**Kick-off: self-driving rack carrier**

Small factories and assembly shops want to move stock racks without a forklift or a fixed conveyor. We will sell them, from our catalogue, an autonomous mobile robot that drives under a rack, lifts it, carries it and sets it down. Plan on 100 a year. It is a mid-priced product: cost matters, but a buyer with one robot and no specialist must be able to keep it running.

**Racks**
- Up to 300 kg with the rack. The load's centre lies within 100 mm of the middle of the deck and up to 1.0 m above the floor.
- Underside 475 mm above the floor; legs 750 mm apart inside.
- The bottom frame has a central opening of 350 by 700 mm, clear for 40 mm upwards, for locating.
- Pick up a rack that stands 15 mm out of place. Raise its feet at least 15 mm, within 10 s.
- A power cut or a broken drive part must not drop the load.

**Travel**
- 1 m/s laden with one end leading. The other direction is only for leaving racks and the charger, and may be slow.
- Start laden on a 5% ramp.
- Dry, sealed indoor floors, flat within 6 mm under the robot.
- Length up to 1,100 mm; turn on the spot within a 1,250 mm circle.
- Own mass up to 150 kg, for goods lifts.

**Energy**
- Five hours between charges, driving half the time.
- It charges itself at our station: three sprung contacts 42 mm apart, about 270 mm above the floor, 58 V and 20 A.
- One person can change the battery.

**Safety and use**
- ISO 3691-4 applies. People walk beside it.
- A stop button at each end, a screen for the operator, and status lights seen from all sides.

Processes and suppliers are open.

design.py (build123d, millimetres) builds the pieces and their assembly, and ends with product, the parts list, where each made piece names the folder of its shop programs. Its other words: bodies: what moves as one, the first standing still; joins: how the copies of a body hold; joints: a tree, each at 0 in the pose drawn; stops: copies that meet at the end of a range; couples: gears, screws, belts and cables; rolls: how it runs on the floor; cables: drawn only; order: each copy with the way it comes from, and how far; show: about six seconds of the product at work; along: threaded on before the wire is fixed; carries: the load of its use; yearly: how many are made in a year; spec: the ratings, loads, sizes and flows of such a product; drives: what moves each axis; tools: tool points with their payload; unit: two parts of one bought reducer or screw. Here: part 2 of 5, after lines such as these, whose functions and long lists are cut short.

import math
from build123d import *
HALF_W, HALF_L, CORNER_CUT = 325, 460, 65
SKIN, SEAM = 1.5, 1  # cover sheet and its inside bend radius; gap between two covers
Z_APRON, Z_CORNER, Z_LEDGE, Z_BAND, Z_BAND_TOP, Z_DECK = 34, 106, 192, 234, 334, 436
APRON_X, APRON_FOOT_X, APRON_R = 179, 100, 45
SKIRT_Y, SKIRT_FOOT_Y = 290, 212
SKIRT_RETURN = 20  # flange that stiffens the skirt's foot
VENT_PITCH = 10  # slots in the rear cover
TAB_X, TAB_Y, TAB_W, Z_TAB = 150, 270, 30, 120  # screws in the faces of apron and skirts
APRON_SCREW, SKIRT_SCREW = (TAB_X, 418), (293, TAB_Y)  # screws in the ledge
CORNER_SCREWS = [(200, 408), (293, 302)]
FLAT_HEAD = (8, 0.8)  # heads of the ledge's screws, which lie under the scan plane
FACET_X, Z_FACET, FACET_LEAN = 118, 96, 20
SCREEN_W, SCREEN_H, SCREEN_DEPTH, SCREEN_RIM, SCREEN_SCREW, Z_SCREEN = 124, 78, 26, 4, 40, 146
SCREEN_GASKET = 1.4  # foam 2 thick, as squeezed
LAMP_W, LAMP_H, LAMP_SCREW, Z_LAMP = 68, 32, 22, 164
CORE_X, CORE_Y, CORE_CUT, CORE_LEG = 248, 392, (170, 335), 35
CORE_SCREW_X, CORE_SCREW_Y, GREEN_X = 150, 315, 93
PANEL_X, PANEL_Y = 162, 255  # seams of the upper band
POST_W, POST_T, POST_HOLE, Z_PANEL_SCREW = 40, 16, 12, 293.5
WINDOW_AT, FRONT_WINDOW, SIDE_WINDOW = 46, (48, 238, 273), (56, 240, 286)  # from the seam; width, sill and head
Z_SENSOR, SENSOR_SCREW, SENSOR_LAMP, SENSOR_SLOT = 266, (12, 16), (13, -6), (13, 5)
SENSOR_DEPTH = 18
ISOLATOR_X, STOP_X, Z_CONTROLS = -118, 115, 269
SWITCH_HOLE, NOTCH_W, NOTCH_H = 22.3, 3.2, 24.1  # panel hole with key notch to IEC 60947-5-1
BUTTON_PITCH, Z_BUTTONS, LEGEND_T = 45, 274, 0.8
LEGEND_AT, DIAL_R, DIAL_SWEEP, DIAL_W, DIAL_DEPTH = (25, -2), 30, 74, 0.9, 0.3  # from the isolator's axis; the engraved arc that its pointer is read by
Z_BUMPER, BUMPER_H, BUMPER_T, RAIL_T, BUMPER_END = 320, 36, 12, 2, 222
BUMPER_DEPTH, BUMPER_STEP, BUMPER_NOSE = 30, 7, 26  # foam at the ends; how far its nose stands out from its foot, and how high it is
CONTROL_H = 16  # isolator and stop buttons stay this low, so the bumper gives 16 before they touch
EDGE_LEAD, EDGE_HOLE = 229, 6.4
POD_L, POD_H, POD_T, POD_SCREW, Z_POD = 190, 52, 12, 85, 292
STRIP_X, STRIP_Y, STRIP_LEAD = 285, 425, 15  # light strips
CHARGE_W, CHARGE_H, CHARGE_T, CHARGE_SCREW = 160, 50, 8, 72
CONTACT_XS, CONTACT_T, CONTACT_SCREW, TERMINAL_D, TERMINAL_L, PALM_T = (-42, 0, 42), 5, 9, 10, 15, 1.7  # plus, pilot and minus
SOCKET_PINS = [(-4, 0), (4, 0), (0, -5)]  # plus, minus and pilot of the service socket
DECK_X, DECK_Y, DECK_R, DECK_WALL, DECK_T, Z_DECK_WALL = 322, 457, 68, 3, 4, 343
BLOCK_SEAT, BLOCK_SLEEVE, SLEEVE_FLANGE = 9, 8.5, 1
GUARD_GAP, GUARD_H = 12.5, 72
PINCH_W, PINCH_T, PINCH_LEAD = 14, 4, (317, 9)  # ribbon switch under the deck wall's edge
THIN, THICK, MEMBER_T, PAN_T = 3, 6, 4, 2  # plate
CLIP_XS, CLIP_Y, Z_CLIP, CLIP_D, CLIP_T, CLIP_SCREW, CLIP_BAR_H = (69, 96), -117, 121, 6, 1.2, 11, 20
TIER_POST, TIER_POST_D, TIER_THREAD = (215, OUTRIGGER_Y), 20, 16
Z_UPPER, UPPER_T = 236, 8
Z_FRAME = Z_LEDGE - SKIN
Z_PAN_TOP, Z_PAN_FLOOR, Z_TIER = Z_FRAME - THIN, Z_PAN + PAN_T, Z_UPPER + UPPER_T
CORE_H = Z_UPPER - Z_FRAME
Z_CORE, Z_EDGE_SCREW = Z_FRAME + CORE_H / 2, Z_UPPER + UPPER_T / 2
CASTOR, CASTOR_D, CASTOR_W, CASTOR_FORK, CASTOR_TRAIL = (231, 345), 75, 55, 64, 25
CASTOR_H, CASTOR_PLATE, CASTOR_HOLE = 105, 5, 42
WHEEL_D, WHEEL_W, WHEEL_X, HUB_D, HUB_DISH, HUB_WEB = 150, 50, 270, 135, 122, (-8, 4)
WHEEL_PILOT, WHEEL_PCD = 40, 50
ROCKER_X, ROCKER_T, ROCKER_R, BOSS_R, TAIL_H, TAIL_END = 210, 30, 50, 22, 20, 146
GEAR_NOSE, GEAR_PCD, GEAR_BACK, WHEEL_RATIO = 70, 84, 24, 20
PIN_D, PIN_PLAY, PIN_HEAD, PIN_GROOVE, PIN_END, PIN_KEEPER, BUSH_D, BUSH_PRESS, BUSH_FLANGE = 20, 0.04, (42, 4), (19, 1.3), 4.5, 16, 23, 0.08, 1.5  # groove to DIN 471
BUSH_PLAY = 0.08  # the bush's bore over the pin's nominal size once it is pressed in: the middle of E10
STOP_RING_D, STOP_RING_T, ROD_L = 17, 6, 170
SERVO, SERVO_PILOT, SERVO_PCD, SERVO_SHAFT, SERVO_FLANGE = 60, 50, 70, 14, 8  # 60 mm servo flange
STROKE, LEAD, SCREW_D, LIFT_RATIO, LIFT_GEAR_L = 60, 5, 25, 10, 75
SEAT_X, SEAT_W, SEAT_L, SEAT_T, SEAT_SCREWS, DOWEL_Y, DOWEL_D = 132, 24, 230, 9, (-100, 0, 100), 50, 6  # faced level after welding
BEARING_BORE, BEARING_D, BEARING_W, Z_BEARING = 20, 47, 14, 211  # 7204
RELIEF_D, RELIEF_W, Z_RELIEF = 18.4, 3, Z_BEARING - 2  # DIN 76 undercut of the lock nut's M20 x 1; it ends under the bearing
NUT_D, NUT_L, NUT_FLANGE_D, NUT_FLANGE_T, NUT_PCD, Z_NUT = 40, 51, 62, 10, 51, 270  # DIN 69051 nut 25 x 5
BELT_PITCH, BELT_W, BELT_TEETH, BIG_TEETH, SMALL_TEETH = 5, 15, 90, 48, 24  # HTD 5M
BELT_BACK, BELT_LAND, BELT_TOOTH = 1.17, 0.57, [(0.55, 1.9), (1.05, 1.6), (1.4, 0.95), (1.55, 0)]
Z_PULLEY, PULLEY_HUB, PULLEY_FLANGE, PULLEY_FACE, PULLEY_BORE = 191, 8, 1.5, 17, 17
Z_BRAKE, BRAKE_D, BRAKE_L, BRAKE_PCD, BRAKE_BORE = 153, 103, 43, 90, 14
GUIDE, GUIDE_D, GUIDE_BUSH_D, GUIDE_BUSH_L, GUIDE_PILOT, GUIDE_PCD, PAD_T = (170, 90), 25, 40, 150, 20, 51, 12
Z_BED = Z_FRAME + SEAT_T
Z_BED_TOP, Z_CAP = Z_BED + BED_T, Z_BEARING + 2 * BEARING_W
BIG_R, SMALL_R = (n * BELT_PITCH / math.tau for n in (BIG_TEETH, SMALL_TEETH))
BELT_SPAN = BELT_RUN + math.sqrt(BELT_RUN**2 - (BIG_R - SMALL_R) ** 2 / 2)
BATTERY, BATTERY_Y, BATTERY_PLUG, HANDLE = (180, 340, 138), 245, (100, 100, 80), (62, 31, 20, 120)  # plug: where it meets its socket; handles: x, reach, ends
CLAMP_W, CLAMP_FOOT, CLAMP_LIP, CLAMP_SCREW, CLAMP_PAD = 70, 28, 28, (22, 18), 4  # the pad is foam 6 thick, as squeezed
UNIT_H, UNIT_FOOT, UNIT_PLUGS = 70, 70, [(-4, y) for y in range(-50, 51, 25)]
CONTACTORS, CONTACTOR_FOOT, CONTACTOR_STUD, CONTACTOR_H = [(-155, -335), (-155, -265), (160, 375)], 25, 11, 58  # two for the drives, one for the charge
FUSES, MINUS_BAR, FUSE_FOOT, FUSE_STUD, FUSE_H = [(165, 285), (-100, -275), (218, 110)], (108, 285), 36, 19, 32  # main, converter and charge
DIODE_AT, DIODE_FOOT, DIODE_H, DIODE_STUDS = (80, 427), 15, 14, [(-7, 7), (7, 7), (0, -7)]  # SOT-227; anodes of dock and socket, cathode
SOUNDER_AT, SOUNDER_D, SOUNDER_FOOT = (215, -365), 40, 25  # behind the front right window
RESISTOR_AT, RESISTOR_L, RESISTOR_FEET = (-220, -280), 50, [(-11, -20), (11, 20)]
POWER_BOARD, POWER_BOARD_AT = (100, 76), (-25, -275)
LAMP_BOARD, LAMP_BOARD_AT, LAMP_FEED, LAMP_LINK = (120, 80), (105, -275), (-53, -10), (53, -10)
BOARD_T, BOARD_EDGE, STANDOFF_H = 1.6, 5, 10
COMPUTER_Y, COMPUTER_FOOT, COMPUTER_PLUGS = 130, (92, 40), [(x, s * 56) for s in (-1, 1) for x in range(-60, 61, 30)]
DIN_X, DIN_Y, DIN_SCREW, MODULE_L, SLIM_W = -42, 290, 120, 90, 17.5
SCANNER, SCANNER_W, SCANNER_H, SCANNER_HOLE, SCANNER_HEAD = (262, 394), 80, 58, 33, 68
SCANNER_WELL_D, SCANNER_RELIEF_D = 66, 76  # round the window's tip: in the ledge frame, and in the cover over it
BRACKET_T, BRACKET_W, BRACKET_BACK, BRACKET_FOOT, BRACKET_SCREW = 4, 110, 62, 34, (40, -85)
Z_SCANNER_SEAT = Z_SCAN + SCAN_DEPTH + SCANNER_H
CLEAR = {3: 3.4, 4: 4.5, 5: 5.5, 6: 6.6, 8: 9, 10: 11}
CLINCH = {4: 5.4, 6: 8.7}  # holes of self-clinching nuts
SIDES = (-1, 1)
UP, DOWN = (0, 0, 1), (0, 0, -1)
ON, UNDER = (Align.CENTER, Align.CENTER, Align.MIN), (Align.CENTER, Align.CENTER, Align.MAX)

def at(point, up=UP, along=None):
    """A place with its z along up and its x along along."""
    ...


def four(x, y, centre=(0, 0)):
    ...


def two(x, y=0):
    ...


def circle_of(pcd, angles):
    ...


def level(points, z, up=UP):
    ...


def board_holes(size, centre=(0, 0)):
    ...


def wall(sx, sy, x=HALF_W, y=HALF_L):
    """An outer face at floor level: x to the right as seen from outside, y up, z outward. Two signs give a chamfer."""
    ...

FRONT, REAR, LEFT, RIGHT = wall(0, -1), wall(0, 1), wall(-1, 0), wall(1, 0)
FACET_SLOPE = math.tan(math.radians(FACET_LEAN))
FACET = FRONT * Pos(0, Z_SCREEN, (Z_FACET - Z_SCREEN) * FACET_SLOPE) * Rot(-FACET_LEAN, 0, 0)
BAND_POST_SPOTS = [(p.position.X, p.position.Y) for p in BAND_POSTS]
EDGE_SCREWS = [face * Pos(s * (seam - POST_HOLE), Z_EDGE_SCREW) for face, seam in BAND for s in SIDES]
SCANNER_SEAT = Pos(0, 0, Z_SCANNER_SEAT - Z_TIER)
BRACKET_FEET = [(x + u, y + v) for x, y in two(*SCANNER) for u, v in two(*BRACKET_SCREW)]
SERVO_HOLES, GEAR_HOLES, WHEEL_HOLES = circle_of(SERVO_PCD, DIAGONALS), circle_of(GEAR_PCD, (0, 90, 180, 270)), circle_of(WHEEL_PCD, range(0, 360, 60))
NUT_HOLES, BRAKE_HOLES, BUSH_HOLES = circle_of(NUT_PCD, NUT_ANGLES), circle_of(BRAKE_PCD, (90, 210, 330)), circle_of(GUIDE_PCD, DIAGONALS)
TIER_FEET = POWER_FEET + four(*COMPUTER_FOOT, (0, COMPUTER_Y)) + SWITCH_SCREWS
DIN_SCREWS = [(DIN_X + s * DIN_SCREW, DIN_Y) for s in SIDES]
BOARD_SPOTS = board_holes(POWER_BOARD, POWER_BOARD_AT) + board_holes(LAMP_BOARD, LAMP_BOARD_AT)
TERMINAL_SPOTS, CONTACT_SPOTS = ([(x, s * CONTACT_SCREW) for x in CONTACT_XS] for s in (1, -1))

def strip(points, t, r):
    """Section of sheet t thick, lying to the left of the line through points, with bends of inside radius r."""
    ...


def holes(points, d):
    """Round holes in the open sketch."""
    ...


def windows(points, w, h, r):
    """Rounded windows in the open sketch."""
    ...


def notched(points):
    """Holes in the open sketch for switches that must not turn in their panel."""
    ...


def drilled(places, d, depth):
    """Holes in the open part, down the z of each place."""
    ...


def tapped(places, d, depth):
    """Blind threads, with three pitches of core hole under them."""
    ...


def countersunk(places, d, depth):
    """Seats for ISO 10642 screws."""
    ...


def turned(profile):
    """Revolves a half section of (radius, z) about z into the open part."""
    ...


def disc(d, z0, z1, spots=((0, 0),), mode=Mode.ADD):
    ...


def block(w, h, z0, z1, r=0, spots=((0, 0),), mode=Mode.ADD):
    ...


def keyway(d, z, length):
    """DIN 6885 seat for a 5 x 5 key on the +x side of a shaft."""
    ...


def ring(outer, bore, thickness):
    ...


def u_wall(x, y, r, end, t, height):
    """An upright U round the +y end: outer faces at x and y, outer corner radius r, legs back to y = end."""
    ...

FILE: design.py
# ================================================================ upper tier
def make_upper_plate():
    """Carries the band and the electrics, and spreads their heat."""
    x, y = HALF_W - SKIN, HALF_L - SKIN
    with BuildPart() as p:
        with BuildSketch() as s:
            Rectangle(2 * x, 2 * y)
            chamfer(s.vertices(), CORNER_CUT + 0.5)
            windows(two(PANEL_X + WINDOW_AT, -y), FRONT_WINDOW[0], 70, 5)
            windows(two(x, -PANEL_Y - WINDOW_AT), 56, FRONT_WINDOW[0], 5)
            for side in SIDES:  # the scanners hang through these notches
                with Locations(Pos(side * SCANNER[0], SCANNER[1]) * Rot(0, 0, -45 * side) * Pos(0, 10)):
                    RectangleRounded(SCANNER_W + 6, SCANNER_W + 26, 8, mode=Mode.SUBTRACT)
            windows([(0, -30)], 116, 176, 15)  # ball screw
            windows([(0, -134)], 220, 100, 15)  # lift motor and the motors' cables
            windows(two(162), 70, 244, 15)  # guides
            windows(four(162, 183), 70, 86, 15)
            windows([(0, COMPUTER_Y)], 150, 80, 15)
            windows([(0, -357), (0, 363)], 230, 44, 15)  # cables from below
            holes(four(*TIER_POST), CLEAR[8])
            holes([(0, s * (STRIP_Y - STRIP_LEAD)) for s in SIDES] + two(STRIP_X - STRIP_LEAD), 14)  # leads of the light strips
            holes(TIER_FEET + DIN_SCREWS + BRACKET_FEET, 4)
            holes(BOARD_SPOTS, 3)
        extrude(amount=UPPER_T)
        countersunk(level(BAND_POST_SPOTS, 0, DOWN), 5, UPPER_T)
        tapped([Pos(0, 0, -Z_UPPER) * place * Pos(0, 0, -SKIN) for place in EDGE_SCREWS], 4, 10)
    return p.part


def make_scanner_bracket():
    """The scanner hangs under its top leg, over the origin; shims under its foot set it level and to height."""
    height, half = Z_SCANNER_SEAT - Z_TIER, BRACKET_W / 2
    line = [(-BRACKET_BACK - BRACKET_FOOT, 0), (-BRACKET_BACK, 0), (-BRACKET_BACK, height), (half - 2, height)]
    with BuildPart() as p:
        extrude(Plane.YZ * strip(line, BRACKET_T, BRACKET_T), half, both=True)
        with BuildSketch(SCANNER_SEAT) as corners:
            with Locations(*two(half + 3, half + 3)):
                RegularPolygon(half + 3, 4)
        extrude(corners.sketch, 10, both=True, mode=Mode.SUBTRACT)
        drilled([SCANNER_SEAT * Rot(0, 0, 45) * Pos(x, y, BRACKET_T) for x, y in four(SCANNER_HOLE, SCANNER_HOLE)], CLEAR[4], BRACKET_T)
        drilled(level(two(*BRACKET_SCREW), BRACKET_T), CLEAR[4], BRACKET_T)
    return p.part


def make_band_post():
    """Stands behind each seam of the band."""
    height = Z_BAND_TOP - Z_TIER
    with BuildPart() as p:
        Box(POST_W, POST_T, height, align=ON)
        drilled([at((s * POST_HOLE, POST_T / 2, z - Z_TIER), (0, 1, 0)) for s in SIDES for z in (Z_PANEL_SCREW, Z_BUMPER)], 4, POST_T)
        tapped([at((0, 0, 0), DOWN)], 5, 14)
        tapped([Pos(0, 0, height)], 4, 11)
    return p.part


def make_top_ring():
    """Ties the band posts and carries the finger guard."""
    with BuildPart() as p:
        with BuildSketch():
            RectangleRounded(2 * HALF_W - 1, 2 * HALF_L - 1, CORNER_CUT)
            windows([(0, 0)], 2 * HALF_W - 54, 2 * HALF_L - 54, 45)
            holes([(s * PINCH_LEAD[0], s * PINCH_LEAD[1]) for s in SIDES], 6)
        extrude(amount=THIN)
        countersunk(level(BAND_POST_SPOTS, THIN), 4, THIN)
    return p.part


def make_finger_guard():
    """Closes the gap under the raised deck."""
    return u_wall(DECK_X - GUARD_GAP, DECK_Y - GUARD_GAP, DECK_R - GUARD_GAP, 0, SKIN, GUARD_H)


def band_panel(seam, heights, cuts=None):
    """A flat panel of the band between two seams; y is the height over the floor, the outer face lies at z = 0."""
    with BuildPart() as p:
        with BuildSketch():
            with Locations((0, (Z_BAND + Z_BAND_TOP) / 2)):
                RectangleRounded(2 * seam - SEAM, Z_BAND_TOP - Z_BAND, 1)
            holes([spot for z in heights for spot in two(seam - POST_HOLE, z)], CLEAR[4])
            cuts()
        extrude(amount=-SKIN)
    return p.part


def make_front_panel():
    return band_panel(PANEL_X, (Z_EDGE_SCREW, Z_PANEL_SCREW), lambda: notched([(ISOLATOR_X, Z_CONTROLS), (STOP_X, Z_CONTROLS)]))


def make_rear_panel():
    def cuts():
        notched(two(STOP_X, Z_CONTROLS))
        windows([(0, Z_CONTROLS)], 2 * CHARGE_SCREW - 24, CHARGE_H - 12, 5)
        holes(two(CHARGE_SCREW, Z_CONTROLS), CLEAR[4])
    return band_panel(PANEL_X, (Z_EDGE_SCREW, Z_PANEL_SCREW), cuts)


def make_side_panel():
    def cuts():
        holes(two(POD_SCREW, Z_POD), CLEAR[3])
        windows([(0, Z_POD)], 140, 34, 6)
        holes([(EDGE_LEAD, Z_BUMPER)], EDGE_HOLE)
    return band_panel(PANEL_Y, (Z_EDGE_SCREW, Z_BUMPER), cuts)


def corner_wall(side, seam_x, seam_y, height):
    """The wall round the front left (-1) or front right (1) corner, from seam to seam."""
    line = [(seam_x + SEAM / 2, -HALF_L), (HALF_W - CORNER_CUT, -HALF_L), (HALF_W, CORNER_CUT - HALF_L), (HALF_W, -seam_y - SEAM / 2)]
    extrude(strip([(side * x, y) for x, y in line][::side], SKIN, SKIN), height)


def upper_corner(side, buttons=False, rear=False):
    """A front corner has a sensor's window in its end and in its side; a rear one has a window in its end, and vents in its chamfer."""
    low = Pos(0, 0, -Z_BAND)
    faces = [(low * FRONT, side, PANEL_X, FRONT_WINDOW), (low * wall(side, 0), -side, PANEL_Y, SIDE_WINDOW)]
    with BuildPart() as p:
        corner_wall(side, PANEL_X, PANEL_Y, Z_BAND_TOP - Z_BAND)
        drilled([face * Pos(way * (seam + POST_HOLE), Z_BUMPER) for face, way, seam, _ in faces], CLEAR[4], SKIN)
        for face, way, seam, (width, sill, head) in faces[:1] if rear else faces:
            with BuildSketch(face * Pos(way * (seam + WINDOW_AT), (sill + head) / 2)):
                RectangleRounded(width, head - sill, 1)
            extrude(amount=-SKIN, mode=Mode.SUBTRACT)
        if buttons:
            drilled([low * wall(side, -1) * Pos(*spot) for spot in two(BUTTON_PITCH / 2, Z_BUTTONS)], 19.2, SKIN)
        if rear:
            with BuildSketch(low * wall(side, -1)):
                with Locations(*[(x, Z_CONTROLS + 3) for x in range(-30, 31, 10)]):
                    RectangleRounded(4, 40, 1.5)
            extrude(amount=-SKIN, mode=Mode.SUBTRACT)
    return p.part


def make_button_corner():
    return upper_corner(-1, buttons=True)


def make_sensor_corner():
    return upper_corner(1)


def make_rear_right_corner():
    return upper_corner(-1, rear=True)


def make_rear_left_corner():
    return upper_corner(1, rear=True)


def make_sensor_plate():
    """Hangs behind a window; the slot lies at the origin, the band post at -x."""
    with BuildPart() as p:
        with BuildSketch():
            with Locations((-8, 11)):
                RectangleRounded(72, 54, 2)
            with Locations((0, 0)):
                SlotOverall(*SENSOR_SLOT, mode=Mode.SUBTRACT)
            holes(two(*SENSOR_LAMP), 8.3)
            holes(two(*SENSOR_SCREW), CLEAR[3])
            holes([(POST_HOLE - WINDOW_AT, Z_PANEL_SCREW - Z_SENSOR)], CLEAR[4])
        extrude(amount=SKIN / 2, both=True)
    return p.part


def make_button_plate():
    with BuildPart() as p:
        with BuildSketch():
            with Locations((0, -4)):
                RectangleRounded(80, 40, 3)
            holes(two(BUTTON_PITCH / 2), 19.2)
        extrude(amount=LEGEND_T)
    return p.part


def make_legend_plate():
    with BuildPart() as p:
        with BuildSketch():
            RectangleRounded(22, 60, 1)
        extrude(amount=LEGEND_T)
        with BuildSketch(Plane.XY.offset(LEGEND_T)):
            with BuildLine() as dial:
                CenterArc(-Vector(LEGEND_AT), DIAL_R, -DIAL_SWEEP / 2, DIAL_SWEEP)
            SlotArc(dial.wire(), DIAL_W)
        extrude(amount=-DIAL_DEPTH, mode=Mode.SUBTRACT)
    return p.part


def make_bumper_rail():
    with BuildPart() as p:
        add(u_wall(HALF_W + RAIL_T, HALF_L + RAIL_T, CORNER_CUT + RAIL_T, BUMPER_END, RAIL_T, BUMPER_H))
        drilled([Pos(0, 0, BUMPER_H / 2 - Z_BUMPER) * place for place in rail_screws()], CLEAR[4], RAIL_T)
        drilled([RIGHT * Pos(EDGE_LEAD, BUMPER_H / 2, RAIL_T)], EDGE_HOLE, RAIL_T)
    return p.part


def rail_screws():
    """For the rear rail: two at the end, two on the left and two on the right."""
    spots = [(REAR, s * (PANEL_X + POST_HOLE)) for s in SIDES] + [(wall(s, 0), s * (PANEL_Y + k * POST_HOLE)) for s in SIDES for k in SIDES]
    return [face * Pos(x, Z_BUMPER, RAIL_T) for face, x in spots]


def make_antenna_cover():
    with BuildPart() as p:
        block(POD_L, POD_H, 0, POD_T, 3)
        chamfer(p.edges().group_by(Axis.Z)[-1], 1)
        block(150, POD_H - 8, 0, POD_T - 3, 4, mode=Mode.SUBTRACT)
        drilled(level(two(POD_SCREW), 0, DOWN), 2.3, 9.5)
    return p.part


def core_panel(half, screw, buttons=False):
    with BuildPart() as p:
        with BuildSketch():
            RectangleRounded(2 * half, CORE_H - 1, 1)
            holes(two(screw), CLEAR[4])
            if buttons:
                holes(two(GREEN_X), SWITCH_HOLE)
        extrude(amount=-SKIN)
    return p.part


def make_core_front():
    return core_panel(CORE_CUT[0] - 7, CORE_SCREW_X, buttons=True)


def make_core_rear():
    return core_panel(CORE_CUT[0] - 7, CORE_SCREW_X)


def make_core_side():
    return core_panel(CORE_CUT[1] - 5, CORE_SCREW_Y)


# ================================================================ lower covers
def hanging_cover(section, half, outline):
    """Into the open part: a face in xy with its outside at z = 0, flanged as in section and trimmed to outline."""
    extrude(Plane.ZY * strip(section, SKIN, SKIN), half, both=True)
    extrude(outline, 100, both=True, mode=Mode.INTERSECT)


def end_cover():
    half = APRON_X - SEAM / 2
    with BuildSketch(mode=Mode.PRIVATE) as outline:
        Polygon((-APRON_FOOT_X, Z_APRON), (APRON_FOOT_X, Z_APRON), (half, Z_CORNER), (half, Z_BAND), (-half, Z_BAND), (-half, Z_CORNER), align=None)
        fillet(outline.vertices().group_by(Axis.Y)[0], APRON_R)
    hanging_cover([(0, Z_APRON), (0, Z_LEDGE), (CORE_Y + SEAM - HALF_L, Z_LEDGE)], half, outline.sketch)
    drilled(level(two(TAB_X, Z_TAB), 0), CLEAR[4], SKIN)


def make_apron():
    """Its middle is slit free and leans back to carry the screen."""
    root, depth = Z_FACET - 5, HALF_L - CORE_Y - SEAM
    with BuildPart() as p:
        end_cover()
        drilled([at((s * APRON_SCREW[0], Z_LEDGE, APRON_SCREW[1] - HALF_L), (0, 1, 0)) for s in SIDES], CLEAR[4], SKIN)
        with Locations((0, root, 0)):
            Box(2 * (FACET_X + SKIN), 200, 200, align=(Align.CENTER, Align.MIN, Align.CENTER), mode=Mode.SUBTRACT)
        facet = strip([(0, root), (0, Z_FACET), ((Z_FACET - Z_LEDGE) * FACET_SLOPE, Z_LEDGE), (-depth, Z_LEDGE)], SKIN, SKIN)
        extrude(Plane.ZY * facet, FACET_X, both=True)
        with BuildSketch(FRONT.inverse() * FACET):
            RectangleRounded(SCREEN_W - 2 * SCREEN_RIM + 1, SCREEN_H - 2 * SCREEN_RIM + 1, 1)
        extrude(amount=-SKIN, mode=Mode.SUBTRACT)
    return p.part


def make_apron_cheek():
    """Fills the slit beside the facet; x is the depth behind the apron's face."""
    back = (Z_LEDGE - Z_FACET) * FACET_SLOPE + 5
    with BuildPart() as p:
        with BuildSketch() as s:
            Polygon((0, Z_FACET - 4), (4, Z_FACET - 4), (back, Z_LEDGE - 2), (back, Z_LEDGE), (0, Z_LEDGE), align=None)
            fillet(s.vertices().sort_by_distance((0, Z_LEDGE))[0], 2 * SKIN)
        extrude(amount=SKIN / 2, both=True)
    return p.part


def make_rear_cover():
    """The battery's door: two screws in its face hold it, and no lead goes to it."""
    with BuildPart() as p:
        end_cover()
        with BuildSketch():
            with Locations(*[(x, 158) for x in range(-100, 101, VENT_PITCH)]):
                SlotOverall(36, 4, rotation=90)
        extrude(amount=-SKIN, mode=Mode.SUBTRACT)
    return p.part


def make_skirt():
    half = SKIRT_Y - SEAM / 2
    edge = [(SKIRT_FOOT_Y, 0), (SKIRT_FOOT_Y, Z_APRON + 2 * SKIN + 1), (half, Z_CORNER), (half, Z_BAND)]
    with BuildPart() as p:
        with BuildSketch(mode=Mode.PRIVATE) as outline:
            Polygon(*edge, *[(-x, y) for x, y in edge[::-1]], align=None)
        hanging_cover([(-SKIRT_RETURN, Z_APRON), (0, Z_APRON), (0, Z_LEDGE), (CORE_X + SEAM - HALF_W, Z_LEDGE)], half, outline.sketch)
        drilled(level(two(TAB_Y, Z_TAB), 0), CLEAR[4], SKIN)
        drilled([at((s * SKIRT_SCREW[1], Z_LEDGE, SKIRT_SCREW[0] - HALF_W), (0, 1, 0)) for s in SIDES], CLEAR[4], SKIN)
    return p.part


def lower_corner(side):
    face = Pos(0, 0, -Z_CORNER) * wall(side, -1)
    with BuildPart() as p:
        corner_wall(side, APRON_X, SKIRT_Y, Z_FRAME - Z_CORNER)
        drilled([face * Pos(*spot) for spot in two(LAMP_SCREW, Z_LAMP)], CLEAR[4], SKIN)
        drilled([face * Pos(0, Z_LAMP)], 12, SKIN)
    return p.part


def make_left_corner_wall():
    return lower_corner(-1)


def make_right_corner_wall():
    return lower_corner(1)


def make_corner_top():
    x, y, inner = APRON_X + SEAM / 2, SKIRT_Y + SEAM / 2, CORE_X + SEAM
    bends = [(HALF_W - CORNER_CUT, HALF_L), (HALF_W, HALF_L - CORNER_CUT)]
    with BuildPart() as p:
        with BuildSketch() as s:
            Polygon((x, HALF_L), *bends, (HALF_W, y), (inner, y), (inner, CORE_CUT[1] + 1), (x, CORE_Y - 5.5), align=None)
            fillet([s.vertices().sort_by_distance(b)[0] for b in bends], 2 * SKIN)
            holes(CORNER_SCREWS, CLEAR[4])
        extrude(amount=SKIN)
    return p.part


def make_scanner_top():
    """The top of a rear corner."""
    with BuildPart() as p:
        add(make_corner_top())
        drilled(level([SCANNER], SKIN), SCANNER_RELIEF_D, SKIN)
    return p.part


def make_screen_clamp():
    """Bridges the screen's back and bears on the facet from behind."""
    x, back = SCREEN_W / 2 + 2, -SCREEN_DEPTH - SKIN
    with BuildPart() as p:
        extrude(Plane.XZ * strip([(-x, -SKIN), (-x, back), (x, back), (x, -SKIN)], SKIN, SKIN), 15, both=True)
        drilled(level(two(SCREEN_SCREW), -SCREEN_DEPTH), CLEAR[4], SKIN)
    return p.part


def make_charge_block():
    with BuildPart() as p:
        with BuildSketch():
            RectangleRounded(CHARGE_W, CHARGE_H, 6)
            holes(two(CHARGE_SCREW), CLEAR[4])
            holes(CONTACT_SPOTS, CLEAR[5])
            holes(TERMINAL_SPOTS, TERMINAL_D + 0.5)
        extrude(amount=CHARGE_T)
    return p.part


def make_charge_contact():
    """The lower screw holds it to the block; the upper clamps sleeve and lug to it, metal on metal."""
    with BuildPart() as p:
        block(32, 36, 0, CONTACT_T, 4)
        countersunk(level([(0, s * CONTACT_SCREW) for s in SIDES], CONTACT_T), 5, CONTACT_T)
    return p.part


# ================================================================ carriers of the electrics
def make_battery_clamp():
    """The battery's end lies at y = 0; the slots let the clamp be pushed up to it."""
    top = BATTERY[2] + CLAMP_PAD
    with BuildPart() as p:
        extrude(Plane.YZ * strip([(-CLAMP_LIP, top), (0, top), (0, 0), (CLAMP_FOOT, 0)], THIN, THIN), CLAMP_W / 2, both=True)
        with BuildSketch():
            with Locations(*two(*CLAMP_SCREW)):
                SlotOverall(CLEAR[6] + 3, CLEAR[6], rotation=90)
        extrude(amount=THIN, mode=Mode.SUBTRACT)
    return p.part


def bare_board(size):
    with BuildPart() as p:
        with BuildSketch():
            Rectangle(*size)
            holes(board_holes(size), 3.2)
        extrude(amount=BOARD_T)
    return p.part


def make_distribution_board():
    return bare_board(POWER_BOARD)


def make_lamp_board():
    return bare_board(LAMP_BOARD)


# ================================================================ standard parts
def screw(standard, d, length):
    """ISO4762, ISO7380, ISO10642 or ISO4026; the head bears at z = 0."""
    key = {3: 2.5, 4: 3, 5: 4, 6: 5, 8: 6, 10: 8}[d]
    shank = [(0, -length), (d / 2 - 0.4, -length), (d / 2, 0.4 - length)]
    if standard == "ISO4762":
        r = {3: 5.5, 4: 7, 5: 8.5, 6: 10, 8: 13, 10: 16}[d] / 2
        head, top = [(d / 2, 0), (r, 0), (r, 0.9 * d), (r - 0.1 * d, d), (0, d)], d
    elif standard == "ISO10642":
        head, top, key = [(d / 2, -0.62 * d), (1.12 * d, 0), (0, 0)], 0, 0.6 * d
    elif standard == "ISO4026":
        head, top, key = [(d / 2, 0), (0, 0)], 0, d / 2
    else:
        head, top, key = [(d / 2, 0), (0.95 * d, 0), (0.95 * d, 0.08 * d), (0.75 * d, 0.36 * d), (0.42 * d, 0.55 * d), (0, 0.55 * d)], 0.55 * d, 0.6 * d
    with BuildPart() as p:
        turned(shank + head)
        with BuildSketch(Plane.XY.offset(top)):
            RegularPolygon(key / 2, 6, major_radius=False)
        extrude(amount=-0.4 * d, mode=Mode.SUBTRACT)
    return p.part


def tapping_screw():
    """2.9 x 9.5, pan head."""
    with BuildPart() as p:
        turned([(0, -9.5), (0.3, -9.5), (1.45, -7.2), (1.45, 0), (2.75, 0), (2.75, 1.4), (1.8, 2.4), (0, 2.4)])
        for w, h in ((3, 0.6), (0.6, 3)):
            block(w, h, 1.2, 2.4, mode=Mode.SUBTRACT)
    return p.part


def flat_screw():
    """M4 x 8 with an ultra-low head."""
    r, top = FLAT_HEAD[0] / 2, FLAT_HEAD[1]
    with BuildPart() as p:
        turned([(0, -8), (1.6, -8), (2, -7.6), (2, 0), (r, 0), (r, top / 2), (r - top, top), (0, top)])
        with BuildSketch(Plane.XY.offset(top)):
            RegularPolygon(1, 6, major_radius=False)
        extrude(amount=-2, mode=Mode.SUBTRACT)
    return p.part


def hex_bolt():
    """ISO 4017, M6 x 10."""
    with BuildPart() as p:
        with BuildSketch():
            RegularPolygon(5, 6, major_radius=False)
        extrude(amount=4)
        turned([(0, -10), (2.4, -10), (3, -9.4), (3, 0), (0, 0)])
    return p.part


def shoulder_screw():
    """ISO 7379, 8 x 16, M6; the shoulder seats at z = 0."""
    with BuildPart() as p:
        turned([(0, -11), (2.4, -11), (3, -10.4), (3, -2.6), (2.3, -2.6), (2.3, 0), (4, 0), (4, 16), (6.5, 16), (6.5, 21), (6, 21.5), (0, 21.5)])
        with BuildSketch(Plane.XY.offset(21.5)):
            RegularPolygon(2, 6, major_radius=False)
        extrude(amount=-3.3, mode=Mode.SUBTRACT)
    return p.part


def dowel_pin():
    r = DOWEL_D / 2
    with BuildPart() as p:
        turned([(0, 0), (r - 0.6, 0), (r, 0.6), (r, 15.4), (r - 0.6, 16), (0, 16)])
    return p.part


def ring_terminal():
    """6 mm2, M5; the wire leaves along +x."""
    with BuildPart() as p:
        disc(9.5, 0, PALM_T)
        block(12, 5.5, 0, PALM_T, spots=[(6, 0)])
        with Locations(at((10.25, 0, 2.8), (1, 0, 0))):
            Cylinder(2.75, 8, align=ON)
        disc(5.3, 0, PALM_T, mode=Mode.SUBTRACT)
    return p.part


def threaded_rod():
    with BuildPart() as p:
        disc(8, -ROD_L, 0)
    return p.part


def nut(d, flats, height):
    with BuildPart() as p:
        with BuildSketch():
            RegularPolygon(flats / 2, 6, major_radius=False)
            holes([(0, 0)], d)
        extrude(amount=height)
    return p.part


def lock_nut(d, flats, height, collar):
    """ISO 7040, with a nylon insert."""
    with BuildPart() as p:
        add(nut(d, flats, height))
        turned([(d / 2, height), (0.47 * flats, height), (0.4 * flats, height + collar), (d / 2, height + collar)])
    return p.part


def clinch_nut(d):
    """Its shank lies in the sheet, below z = 0."""
    body, height = {4: (7.9, 2), 6: (11, 4)}[d]
    with BuildPart() as p:
        turned([(d / 2, -0.9), (CLINCH[d] / 2, -0.9), (CLINCH[d] / 2, 0), (body / 2, 0), (body / 2, height), (d / 2, height)])
    return p.part


def block_sleeve():
    r, top = (BLOCK_SLEEVE - 0.2) / 2, BLOCK_SEAT + SLEEVE_FLANGE
    with BuildPart() as p:
        turned([(3.2, 0), (r, 0), (r, BLOCK_SEAT), (6, BLOCK_SEAT), (6, top), (3.2, top)])
    return p.part


def p_clip():
    """The cable runs along y; the screw lies at +x."""
    r, b, end = (CLIP_D + CLIP_T) / 2, 1 + CLIP_T / 2, CLIP_SCREW + 5
    middle, upper = r + CLIP_T / 2, 1.5 * CLIP_T + 0.2
    fall = math.degrees(math.asin((middle - upper - b) / (r + b)))
    heel = (r + b) * math.cos(math.radians(fall))
    with BuildPart() as p:
        with BuildLine(Plane.XZ) as path:
            Line((end, CLIP_T / 2), (0, CLIP_T / 2))
            CenterArc((0, middle), r, -90, -270 - fall)
            CenterArc((heel, upper + b), b, 180 - fall, 90 + fall)
            Line((heel, upper), (end, upper))
        with BuildSketch(at((end, 0, CLIP_T / 2), (-1, 0, 0), (0, 1, 0))) as band:
            Rectangle(10, CLIP_T)
        sweep(band.sketch, path.line)
        drilled([Pos(CLIP_SCREW, 0, 5)], 4.4, 5)
        fillet(p.edges().filter_by(Axis.Z).group_by(Axis.X)[-1], 4)
    return p.part


def standoff():
    with BuildPart() as p:
        add(nut(3, 5.5, STANDOFF_H))
        disc(3, -6, 3)
    return p.part


def parallel_key(length):
    """DIN 6885 A, 5 x 5."""
    with BuildPart() as p:
        with BuildSketch():
            SlotOverall(length, 5)
        extrude(amount=5)
        chamfer(p.faces().sort_by(Axis.Z)[0].edges() + p.faces().sort_by(Axis.Z)[-1].edges(), 0.3)
    return p.part


def circlip():
    """DIN 471, 20 x 1.2, sprung into its groove."""
    inner, lug, back, eye, wide, gap = 9.5, 4, 2.6, 2, 4, 3.6
    across = (gap + wide) / 2
    with BuildPart() as p:
        with BuildSketch() as s:
            with Locations((0, 0.2 * back)):
                Circle(inner + 0.8 * back)
            with Locations(*two(across, -0.6 * inner)):
                Rectangle(wide, inner + lug, align=(Align.CENTER, Align.MAX))
            Circle(inner + lug, mode=Mode.INTERSECT)
            Circle(inner, mode=Mode.SUBTRACT)
            Rectangle(gap, inner + 2 * lug, align=(Align.CENTER, Align.MAX), mode=Mode.SUBTRACT)
            fillet(s.vertices(), 0.15 * back)
            holes(two(across, -math.sqrt((inner + lug - eye) ** 2 - across**2)), eye)
        extrude(amount=1.2)
    return p.part


def snap_bush(hole, grip, nose):
    """Its flange bears at z = 0."""
    r = hole / 2
    with BuildPart() as p:
        turned([(r - 1.1, -grip - nose), (r - 0.5, -grip - nose), (r + 0.5, -grip - 0.6), (r + 0.5, -grip), (r - 0.05, -grip), (r - 0.05, 0), (r + 1.5, 0), (r + 1.5, 1.5),
            (r - 0.6, 1.5), (r - 1.1, 0.9)])
        for w, h in ((2 * hole, 1.4), (1.4, 2 * hole)):
            block(w, h, -grip - nose, -0.5, mode=Mode.SUBTRACT)
    return p.part


def pivot_bush():
    """As it comes: in the rocker its bore closes by as much as its outside."""
    r, bore = (BUSH_D + BUSH_PRESS) / 2, (PIN_D + BUSH_PLAY + BUSH_PRESS) / 2
    with BuildPart() as p:
        turned([(bore, BUSH_FLANGE), (15, BUSH_FLANGE), (15, 0), (r, 0), (r, -14), (r - 0.5, -15), (bore, -15)])
    return p.part


def castor_plate():
    with BuildPart() as p:
        block(2 * CASTOR_HOLE + 20, 2 * CASTOR_HOLE + 20, CASTOR_H - CASTOR_PLATE, CASTOR_H, 10)
        drilled(level(four(CASTOR_HOLE, CASTOR_HOLE), CASTOR_H), CLEAR[8], CASTOR_PLATE)
        disc(60, 88, CASTOR_H - CASTOR_PLATE)
    return p.part


def castor_fork():
    axle = (CASTOR_TRAIL, CASTOR_D / 2)
    with BuildPart() as p:
        turned([(0, 81), (36, 81), (42, 88), (42, 99.5), (30.1, 99.5), (30.1, 88), (0, 88)])
        with BuildSketch(Plane.YZ) as s:
            Polygon((-30, 86), (axle[0] + 13, 86), (axle[0] + 13, axle[1] - 13), (axle[0] - 8, axle[1] - 13), (-30, 70), align=None)
            fillet(s.vertices().group_by(Axis.Y)[0], 11)
        extrude(amount=CASTOR_FORK / 2, both=True)
        block(CASTOR_W + 2, 200, 0, 81, mode=Mode.SUBTRACT)
        drilled([at((CASTOR_FORK / 2, *axle), (1, 0, 0))], 12, CASTOR_FORK)
    return p.part


def castor_axle():
    with BuildPart() as p:
        disc(12, -CASTOR_FORK / 2 - 12, CASTOR_FORK / 2)
        with BuildSketch(Plane.XY.offset(CASTOR_FORK / 2)):
            RegularPolygon(9, 6, major_radius=False)
        extrude(amount=4)
    return p.part


def castor_wheel():
    w = CASTOR_W / 4 - 0.25
    with BuildPart() as p:
        with BuildSketch(Plane.XZ) as s:
            Polygon((6.05, -w), (12, -w), (14, 3 - w), (26, 3 - w), (28, -w), (CASTOR_D / 2, -w), (CASTOR_D / 2, w), (28, w), (26, w - 3), (14, w - 3), (12, w), (6.05, w), align=None)
            fillet(s.vertices().group_by(Axis.X)[-1], 3)
        revolve(axis=Axis.Z)
    return p.part


def servo_case(length):
    """Flange face at z = 0; the encoder, and the brake if it has one, lie under the rear cap; both plugs face -x."""
    with BuildPart() as p:
        block(SERVO, SERVO, 22 - length, 0, 5)
        block(24, 24, -length, -SERVO_FLANGE, 5, four(SERVO / 2 + 1, SERVO / 2 + 1), Mode.SUBTRACT)
        disc(52, -length, 22 - length)
        disc(SERVO_PILOT - 0.04, 0, 3)
        drilled(level(SERVO_HOLES, 0), CLEAR[5], SERVO_FLANGE)
        block(18, 18, 4 - length, 18 - length, 2, [(-31, 0)])
        block(14, 22, 30 - length, 46 - length, 2, [(-33, 0)])
        drilled([Pos(0, 0, 3)], SERVO_SHAFT + 0.1, 43)
    return p.part


def servo_shaft():
    with BuildPart() as p:
        turned([(0, -40), (SERVO_SHAFT / 2, -40), (SERVO_SHAFT / 2, 27.5), (SERVO_SHAFT / 2 - 0.5, 28), (0, 28)])
    return p.part


def gearhead_mouth():
    """Cuts the motor's seat into the open gearhead case, whose input face lies at z = 0."""
    disc(SERVO_PILOT, 0, 3.5, mode=Mode.SUBTRACT)
    disc(30.1, 0, 32, mode=Mode.SUBTRACT)
    disc(10.1, 0, 50, mode=Mode.SUBTRACT)
    drilled(level(SERVO_HOLES, 0, DOWN), 5, 12)


def gearhead_input():
    """Slit clamp hub and sun shaft."""
    with BuildPart() as p:
        turned([(SERVO_SHAFT / 2, 5), (15, 5), (15, 32), (5, 32), (5, 49.5), (0, 49.5), (0, 29), (SERVO_SHAFT / 2, 29)])
        block(10, 1, 5, 20, spots=[(11, 0)], mode=Mode.SUBTRACT)
    return p.part

def wheel_gearhead_case():
    with BuildPart() as p:
        block(SERVO, SERVO, 0, GEAR_BACK - 6, 5)
        disc(GEAR_PCD + 12, GEAR_BACK - 6, GEAR_BACK)
        disc(GEAR_NOSE - 0.04, GEAR_BACK, 68)
        drilled(level(GEAR_HOLES, GEAR_BACK), CLEAR[6], 6)
        gearhead_mouth()
        disc(60.1, 50, 68, mode=Mode.SUBTRACT)
    return p.part


WHEEL_FACE = GEAR_BACK + WHEEL_X + HUB_WEB[0] - ROCKER_X


def wheel_gearhead_flange():
    with BuildPart() as p:
        turned([(0, 50), (30, 50), (30, 68.5), (31.5, 68.5), (31.5, WHEEL_FACE), (WHEEL_PILOT / 2 - 0.02, WHEEL_FACE), (WHEEL_PILOT / 2 - 0.02, WHEEL_FACE + 5), (0, WHEEL_FACE + 5)])
        drilled(level(WHEEL_HOLES, WHEEL_FACE), 6, 12)
    return p.part


def lift_gearhead_case():
    with BuildPart() as p:
        block(SERVO, SERVO, 0, 18, 5)
        disc(SERVO - 1, 18, LIFT_GEAR_L - 16)
        block(SERVO, SERVO, LIFT_GEAR_L - 16, LIFT_GEAR_L, 5)
        disc(SERVO_PILOT, LIFT_GEAR_L, LIFT_GEAR_L + 3)
        gearhead_mouth()
        disc(17.1, 50, LIFT_GEAR_L + 3, mode=Mode.SUBTRACT)
        drilled(level(SERVO_HOLES, LIFT_GEAR_L), 5, 13)
    return p.part


def lift_gearhead_shaft():
    shoulder = LIFT_GEAR_L + Z_BED - Z_PULLEY
    with BuildPart() as p:
        disc(17, 50, shoulder)
        disc(SERVO_SHAFT, shoulder, shoulder + 27)
        keyway(SERVO_SHAFT, shoulder + 11, 20)
    return p.part


def ball_screw():
    """Heights are those over the floor. The lock nut's thread runs from the pulley's shoulder to the undercut."""
    r, root = BEARING_BORE / 2, RELIEF_D / 2
    with BuildPart() as p:
        disc(SCREW_D, Z_CAP, Z_NUT + NUT_L + STROKE + 7)
        turned([(0, Z_PULLEY), (r - 0.6, Z_PULLEY), (r, Z_PULLEY + 0.6), (r, Z_RELIEF), (root, Z_RELIEF + 0.5), (root, Z_RELIEF + RELIEF_W - 0.5), (r, Z_RELIEF + RELIEF_W), (r, Z_CAP), (0, Z_CAP)])
        disc(PULLEY_BORE, Z_PULLEY - 30, Z_PULLEY)
        disc(BRAKE_BORE, Z_BRAKE - 21, Z_PULLEY - 30)
        keyway(PULLEY_BORE, Z_PULLEY - 11, 20)
        keyway(BRAKE_BORE, Z_BRAKE - 10, 16)
    return p.part


def ball_nut():
    with BuildPart() as p:
        disc(NUT_FLANGE_D, 0, NUT_FLANGE_T)
        disc(NUT_D - 0.04, NUT_FLANGE_T, NUT_L)
        disc(SCREW_D, 0, NUT_L, mode=Mode.SUBTRACT)
        drilled(level(NUT_HOLES, NUT_FLANGE_T), CLEAR[6], NUT_FLANGE_T)
    return p.part


def bearing_nut():
    with BuildPart() as p:
        add(ring(32, BEARING_BORE, 10))
        block(4, 4, 0, 6, spots=circle_of(32, (0, 90, 180, 270)), mode=Mode.SUBTRACT)
    return p.part


def keyed_bore(d, length):
    disc(d, 0, length, mode=Mode.SUBTRACT)
    block(d / 2 + 2.3, 5, 0, length, spots=[(d / 4 + 1.15, 0)], mode=Mode.SUBTRACT)


def pulley(teeth, bore, hub):
    """The hub's end lies at z = 0; a groove, the keyway and the set screw lie at +x."""
    r, start = teeth * BELT_PITCH / math.tau - BELT_LAND, PULLEY_HUB + PULLEY_FLANGE
    with BuildPart() as p:
        with BuildSketch(Plane.XY.offset(start)):
            Circle(r)
            with PolarLocations(r, teeth):
                RectangleRounded(4.3, 3.2, 1.45, mode=Mode.SUBTRACT)
        extrude(amount=PULLEY_FACE)
        disc(hub, 0, PULLEY_HUB)
        for z in (PULLEY_HUB, start + PULLEY_FACE):
            disc(2 * r + 5, z, z + PULLEY_FLANGE)
        keyed_bore(bore, 30)
        drilled([at((hub / 2, 0, PULLEY_HUB / 2), (1, 0, 0))], 5, hub / 2)
    return p.part


def on_belt(s, h):
    """The point s along the pitch line, clockwise from the top of the big pulley, and h outside it."""
    a = math.asin((BIG_R - SMALL_R) / BELT_SPAN)
    run, wrap = BELT_SPAN * math.cos(a), SMALL_R * (math.pi - 2 * a)
    if s < run:
        return Vector(s, BIG_R + h).rotate(Axis.Z, -math.degrees(a))
    if s < run + wrap:
        return Vector(BELT_SPAN, 0) + Vector(0, SMALL_R + h).rotate(Axis.Z, -math.degrees(a + (s - run) / SMALL_R))
    if s < 2 * run + wrap:
        return Vector(2 * run + wrap - s, -BIG_R - h).rotate(Axis.Z, math.degrees(a))
    return Vector(0, -BIG_R - h).rotate(Axis.Z, math.degrees(a - (s - 2 * run - wrap) / BIG_R))


def timing_belt():
    tooth = [(-u, depth) for u, depth in BELT_TOOTH[::-1]] + BELT_TOOTH
    a = math.asin((BIG_R - SMALL_R) / BELT_SPAN)
    big, small = on_belt(0, BELT_BACK), on_belt(BELT_SPAN * math.cos(a), BELT_BACK)
    with BuildPart() as p:
        with BuildSketch():
            with BuildLine():
                Line(big, small)
                ThreePointArc(small, (BELT_SPAN + SMALL_R + BELT_BACK, 0), (small.X, -small.Y))
                Line((small.X, -small.Y), (big.X, -big.Y))
                ThreePointArc((big.X, -big.Y), (-BIG_R - BELT_BACK, 0), big)
            make_face()
            Polygon(*[on_belt((k + 0.5) * BELT_PITCH + u, -BELT_LAND - depth) for k in range(BELT_TEETH) for u, depth in tooth][::-1], align=None, mode=Mode.SUBTRACT)
        extrude(amount=BELT_W / 2, both=True)
    return p.part


def brake_body():
    """The face that bolts on lies at z = 0."""
    with BuildPart() as p:
        disc(BRAKE_D, 13.2, BRAKE_L)
        disc(BRAKE_D - 2, 7.1, 13.2)
        disc(9, 0, 7.1, BRAKE_HOLES)
        disc(33, 0, BRAKE_L - 2, mode=Mode.SUBTRACT)
        disc(5.3, 0, BRAKE_L, BRAKE_HOLES, Mode.SUBTRACT)
    return p.part


def brake_seal():
    """A rubber band over the air gap, squeezed between the plate and the magnet's rim."""
    return ring(BRAKE_D + 4, BRAKE_D - 2, 15)


def brake_rotor():
    with BuildPart() as p:
        disc(76, 0.1, 7)
        disc(30, 0.1, 20)
        keyed_bore(BRAKE_BORE, 20)
    return p.part


def guide_bush():
    """The flange seats at z = 0, with its pilot below."""
    with BuildPart() as p:
        disc(GUIDE_BUSH_D - PIN_PLAY, -GUIDE_PILOT, GUIDE_BUSH_L - GUIDE_PILOT)
        block(50, 50, 0, 8, 6)
        disc(GUIDE_D + 0.06, -GUIDE_PILOT, GUIDE_BUSH_L, mode=Mode.SUBTRACT)
        drilled(level(BUSH_HOLES, 8), CLEAR[5], 8)
    return p.part


# ================================================================ bought electrics
def safety_edge():
    """Deep at the end and slim along the sides; a rounded nose stands out from its foot."""
    x, y, r, middle = HALF_W + RAIL_T, HALF_L + RAIL_T, CORNER_CUT + RAIL_T, (BUMPER_H - 2) / 2
    with BuildPart() as p:
        for back, half, rounding in ((BUMPER_STEP, middle, 3), (0, BUMPER_NOSE / 2, 6.5)):
            with BuildPart() as tier:
                block(2 * (x + BUMPER_T - back), 2 * (y + BUMPER_DEPTH - back), -half, half, r + BUMPER_DEPTH - back)
                fillet(tier.edges().filter_by(Plane.XY), rounding)
        block(2 * x, 2 * y, -middle, middle, r, mode=Mode.SUBTRACT)
        block(2 * x + 6, 2 * y + 6, -4.5, 4.5, r + 3, mode=Mode.SUBTRACT)  # clears the screw heads
        split(bisect_by=Plane.ZX.offset(BUMPER_END))
    return p.part


def pinch_strip():
    """Its lead leaves underneath at one end."""
    return u_wall(HALF_W - 0.5, HALF_L - 0.5, DECK_R + 2.5, 1, PINCH_W, PINCH_T)


def screen_case():
    w, h = SCREEN_W - 2 * SCREEN_RIM, SCREEN_H - 2 * SCREEN_RIM
    with BuildPart() as p:
        block(SCREEN_W, SCREEN_H, SCREEN_GASKET, 3, 1.5)
        block(w, h, 2, 3, mode=Mode.SUBTRACT)
        block(w, h, -SCREEN_DEPTH, SCREEN_GASKET, 1)
        block(24, 10, -SCREEN_DEPTH - 5, -SCREEN_DEPTH, 1, [(0, 25)])
        drilled(level(two(SCREEN_SCREW), -SCREEN_DEPTH, DOWN), 4, 9)
    return p.part


def screen_glass():
    with BuildPart() as p:
        block(SCREEN_W - 2 * SCREEN_RIM, SCREEN_H - 2 * SCREEN_RIM, 2, 2.9)
    return p.part


def screen_gasket():
    with BuildPart() as p:
        block(SCREEN_W, SCREEN_H, 0, SCREEN_GASKET, 1.5)
        block(SCREEN_W - 2 * SCREEN_RIM, SCREEN_H - 2 * SCREEN_RIM, 0, SCREEN_GASKET, 1, mode=Mode.SUBTRACT)
    return p.part


def marker_lamp():
    with BuildPart() as p:
        with BuildSketch():
            SlotOverall(LAMP_W, LAMP_H)
        extrude(amount=13)
        fillet(p.edges().group_by(Axis.Z)[-1], 7)
        block(1.2, LAMP_H, 12.3, 13, spots=[(x, 0) for x in (-16, -8, 0, 8, 16)], mode=Mode.SUBTRACT)  # flutes of the lens
        with BuildSketch():
            SlotOverall(LAMP_W + 2, LAMP_H + 2)  # rim of its base
        extrude(amount=2.5)
        disc(10, -5, 0)
        drilled(level(two(LAMP_SCREW), 0, DOWN), 4, 8.5)
    return p.part


def key_lug(angle):
    """Adds the lug that stands in the panel's notch."""
    with PolarLocations(11.5, 1, angle):
        Box(2.6, NOTCH_W - 0.3, SKIN, align=UNDER)


def button_body(barrel, head, cap, keyed=False):
    """A panel button: the head seats at z = 0, the threaded barrel and its terminals lie behind."""
    with BuildPart() as p:
        turned([(0, -34), (barrel / 2 - 2, -34), (barrel / 2 - 2, -18), (barrel / 2, -18), (barrel / 2, 0), (head / 2, 0), (head / 2, 2), (head / 2 - 1.5, 3.5), (cap / 2, 3.5),
            (cap / 2, 2), (cap / 2 + 1, 2), (cap / 2 + 1, 1), (0, 1)])
        if keyed:
            key_lug(90)
    return p.part


def button_cap(d):
    with BuildPart() as p:
        disc(d, 1, 4.5)
        fillet(p.edges().group_by(Axis.Z)[-1], 1.2)
        disc(d + 2, 1, 2)
    return p.part


def stop_mushroom():
    with BuildPart() as p:
        turned([(0, 1), (12, 1), (12, 2), (11, 2), (11, 8), (16.5, 8.5), (16.5, CONTROL_H), (0, CONTROL_H)])
        fillet(p.edges().group_by(Axis.Z)[-1], 4)
        drilled(level(circle_of(36, range(0, 360, 45)), CONTROL_H), 4.5, 8)  # grips for the twist release
    return p.part


def isolator_knob():
    with BuildPart() as p:
        turned([(0, -14), (11, -14), (11, 0), (13.5, 0), (13.5, 1.2), (17.5, 1.2), (17.5, 6), (14, 8), (0, 8)])
        block(34, 9, 6, CONTROL_H, 3, [(2, 0)])
        block(17, 2, CONTROL_H - 0.6, CONTROL_H, spots=[(11, 0)], mode=Mode.SUBTRACT)  # pointer
        key_lug(135)
    return p.part


def charge_socket():
    """Plus, minus and a pilot that makes last and breaks first, all sunk, and a keyway for the service charger's plug."""
    with BuildPart() as p:
        turned([(0, -34), (9, -34), (9, -18), (11, -18), (11, 0), (15, 0), (15, 3), (10, 3), (10, 12), (8.5, 12), (8.5, 2), (0, 2)])
        drilled(level(SOCKET_PINS, 2), 3, 10)
        block(2.5, 4, 4, 12, spots=[(0, 9)], mode=Mode.SUBTRACT)
        key_lug(90)
    return p.part


def socket_cap():
    """Pushed over the socket's collar."""
    with BuildPart() as p:
        turned([(9.9, 3), (12, 3), (12, 13), (11, 14), (0, 14), (0, 12), (9.9, 12)])
    return p.part


def isolator_block():
    with BuildPart() as p:
        block(44, 44, -58, 0, 4)
        drilled([Pos(0, 0, 0)], 22, 14)
    return p.part


def distance_sensor():
    """Its lens stands through the plate's slot, and sees out of the window 50 degrees to each side and 50 down."""
    with BuildPart() as p:
        block(36, 34, -SENSOR_DEPTH, 0, 2, [(0, 5)])
        with BuildSketch():
            SlotOverall(SENSOR_SLOT[0] - 1, SENSOR_SLOT[1] - 1)
        extrude(amount=SKIN)
        drilled(level(two(*SENSOR_SCREW), 0), 3, 7)
    return p.part


def sensor_lamp():
    with BuildPart() as p:
        disc(8, 0, 3, [(-SENSOR_LAMP[0], SENSOR_LAMP[1])])
    return p.part


def scanner_body():
    """Hangs upside down, with its base on top."""
    with BuildPart() as p:
        block(SCANNER_W, SCANNER_W, 0, SCANNER_H, 7)
        block(20, 10, 20, 40, 2, [(0, -43)])
        drilled(level(four(SCANNER_HOLE, SCANNER_HOLE), SCANNER_H), 4, 11)
    return p.part


def scanner_window():
    with BuildPart() as p:
        turned([(0, 0), (SCANNER_HEAD / 2, 0), (SCANNER_HEAD / 2, -14), (28, -41), (26, -43), (0, -43)])
    return p.part


def light_strip(length):
    with BuildPart() as p:
        block(length, 10, -4, 0, 1)
    return p.part


def antenna():
    with BuildPart() as p:
        block(110, 22, POD_T - 4.5, POD_T - 3, 2)
    return p.part


def proximity_switch():
    with BuildPart() as p:
        turned([(0, 0), (6, 0), (6, 44), (4, 46), (4, 52), (0, 52)])
    return p.part


def battery():
    """Two handles on its rear end; its socket lies on the right flank and opens to the rear."""
    (x, y, z), end, (across, reach, low, high) = BATTERY_PLUG, BATTERY[1] / 2, HANDLE
    with BuildPart() as p:
        Box(*BATTERY, align=ON)
        fillet(p.edges().filter_by(Axis.X) + p.edges().filter_by(Axis.Y) + p.edges().filter_by(Axis.Z), 4)
        for s in SIDES:
            with BuildLine() as bow:
                FilletPolyline((s * across, end, low), (s * across, end + reach, low), (s * across, end + reach, high), (s * across, end, high), radius=12)
            with BuildSketch(at((s * across, end, low), (0, 1, 0))) as bar:
                Circle(5)
            sweep(bar.sketch, bow.line)
        block(22, 40, z - 22, z + 22, spots=[(x - 1, y - 20)])
        add(Pos(x, y, z) * plug_nose(0.2), mode=Mode.SUBTRACT)
    return p.part


def plug_nose(play=0):
    """The rib on top is its key."""
    with BuildPart() as p:
        block(14 + play, 16 + play, -16 - play, 16 + play, spots=[(0, -8 - play / 2)])
        block(4 + play, 16 + play, 16, 19 + play, spots=[(0, -8 - play / 2)])
    return p.part


def battery_plug():
    with BuildPart() as p:
        block(18, 35, -20, 20, 3, [(0, 17.5)])
        add(plug_nose())
    return p.part


def clamp_pad():
    with BuildPart() as p:
        block(CLAMP_W - 10, 20, BATTERY[2], BATTERY[2] + CLAMP_PAD, spots=[(0, 11 - CLAMP_LIP)])
    return p.part


def finned_unit(width):
    """A servo drive, brake chopper or converter, standing on two feet, with its plugs on top."""
    with BuildPart() as p:
        block(width, 2 * UNIT_FOOT + 12, 0, 3, 2)
        block(width, 2 * UNIT_FOOT - 14, 3, UNIT_H, 1)
        block(10, 5, 8, UNIT_H, spots=[(width / 2, y) for y in range(-50, 51, 10)], mode=Mode.SUBTRACT)
        block(12, 22, UNIT_H, UNIT_H + 8, 1, UNIT_PLUGS)
        drilled(level([(0, s * UNIT_FOOT) for s in SIDES], 3), CLEAR[4], 3)
    return p.part


def precharge_resistor():
    with BuildPart() as p:
        block(32, RESISTOR_L, 0, 3, 1)
        block(14, RESISTOR_L, 3, 16)
        block(4, RESISTOR_L + 16, 8, 9)
        drilled(level(RESISTOR_FEET, 3), CLEAR[4], 3)
    return p.part


def contactor():
    with BuildPart() as p:
        block(2 * CONTACTOR_FOOT + 11, 24, 0, 3, 5)
        disc(40, 0, 50)
        disc(9, 50, CONTACTOR_H, [(0, s * CONTACTOR_STUD) for s in SIDES])
        drilled(level(two(CONTACTOR_FOOT), 3), CLEAR[4], 3)
    return p.part


def stud_block():
    """A fuse holder, or the minus bar."""
    with BuildPart() as p:
        block(26, 2 * FUSE_FOOT + 12, 0, 3, 3)
        block(26, 58, 3, 26, 3)
        disc(9, 26, FUSE_H, [(0, s * FUSE_STUD) for s in SIDES])
        drilled(level([(0, s * FUSE_FOOT) for s in SIDES], 3), CLEAR[4], 3)
    return p.part


def charge_diode():
    with BuildPart() as p:
        block(2 * DIODE_FOOT + 8, 25, 0, 3, 3)
        block(20, 25, 3, DIODE_H - 2, 1)
        disc(6, DIODE_H - 2, DIODE_H, DIODE_STUDS)
        drilled(level(two(DIODE_FOOT), 3), CLEAR[4], 3)
    return p.part


def sounder():
    with BuildPart() as p:
        block(2 * SOUNDER_FOOT + 11, 12, 0, 3, 5)
        disc(SOUNDER_D, 0, 20)
        disc(8, 14, 20, mode=Mode.SUBTRACT)
        drilled(level(two(SOUNDER_FOOT), 3), CLEAR[4], 3)
    return p.part


def computer():
    with BuildPart() as p:
        block(2 * COMPUTER_FOOT[0] + 14, 110, 0, 3, 3)
        block(170, 110, 3, 54, 3)
        block(5, 112, 44, 54, spots=[(x, 0) for x in range(-75, 76, 10)], mode=Mode.SUBTRACT)
        block(16, 6, 14, 28, 1, COMPUTER_PLUGS)
        drilled(level(four(*COMPUTER_FOOT), 3), CLEAR[4], 3)
    return p.part


def din_rail():
    """EN 60715, 35 x 7.5."""
    with BuildPart() as p:
        extrude(Plane.YZ * strip([(-17.5, 6.5), (-13.5, 6.5), (-13.5, 0), (13.5, 0), (13.5, 6.5), (17.5, 6.5)], 1, 0.5), DIN_SCREW + 12, both=True)
        drilled(level(two(DIN_SCREW), 1), CLEAR[4], 1)
    return p.part
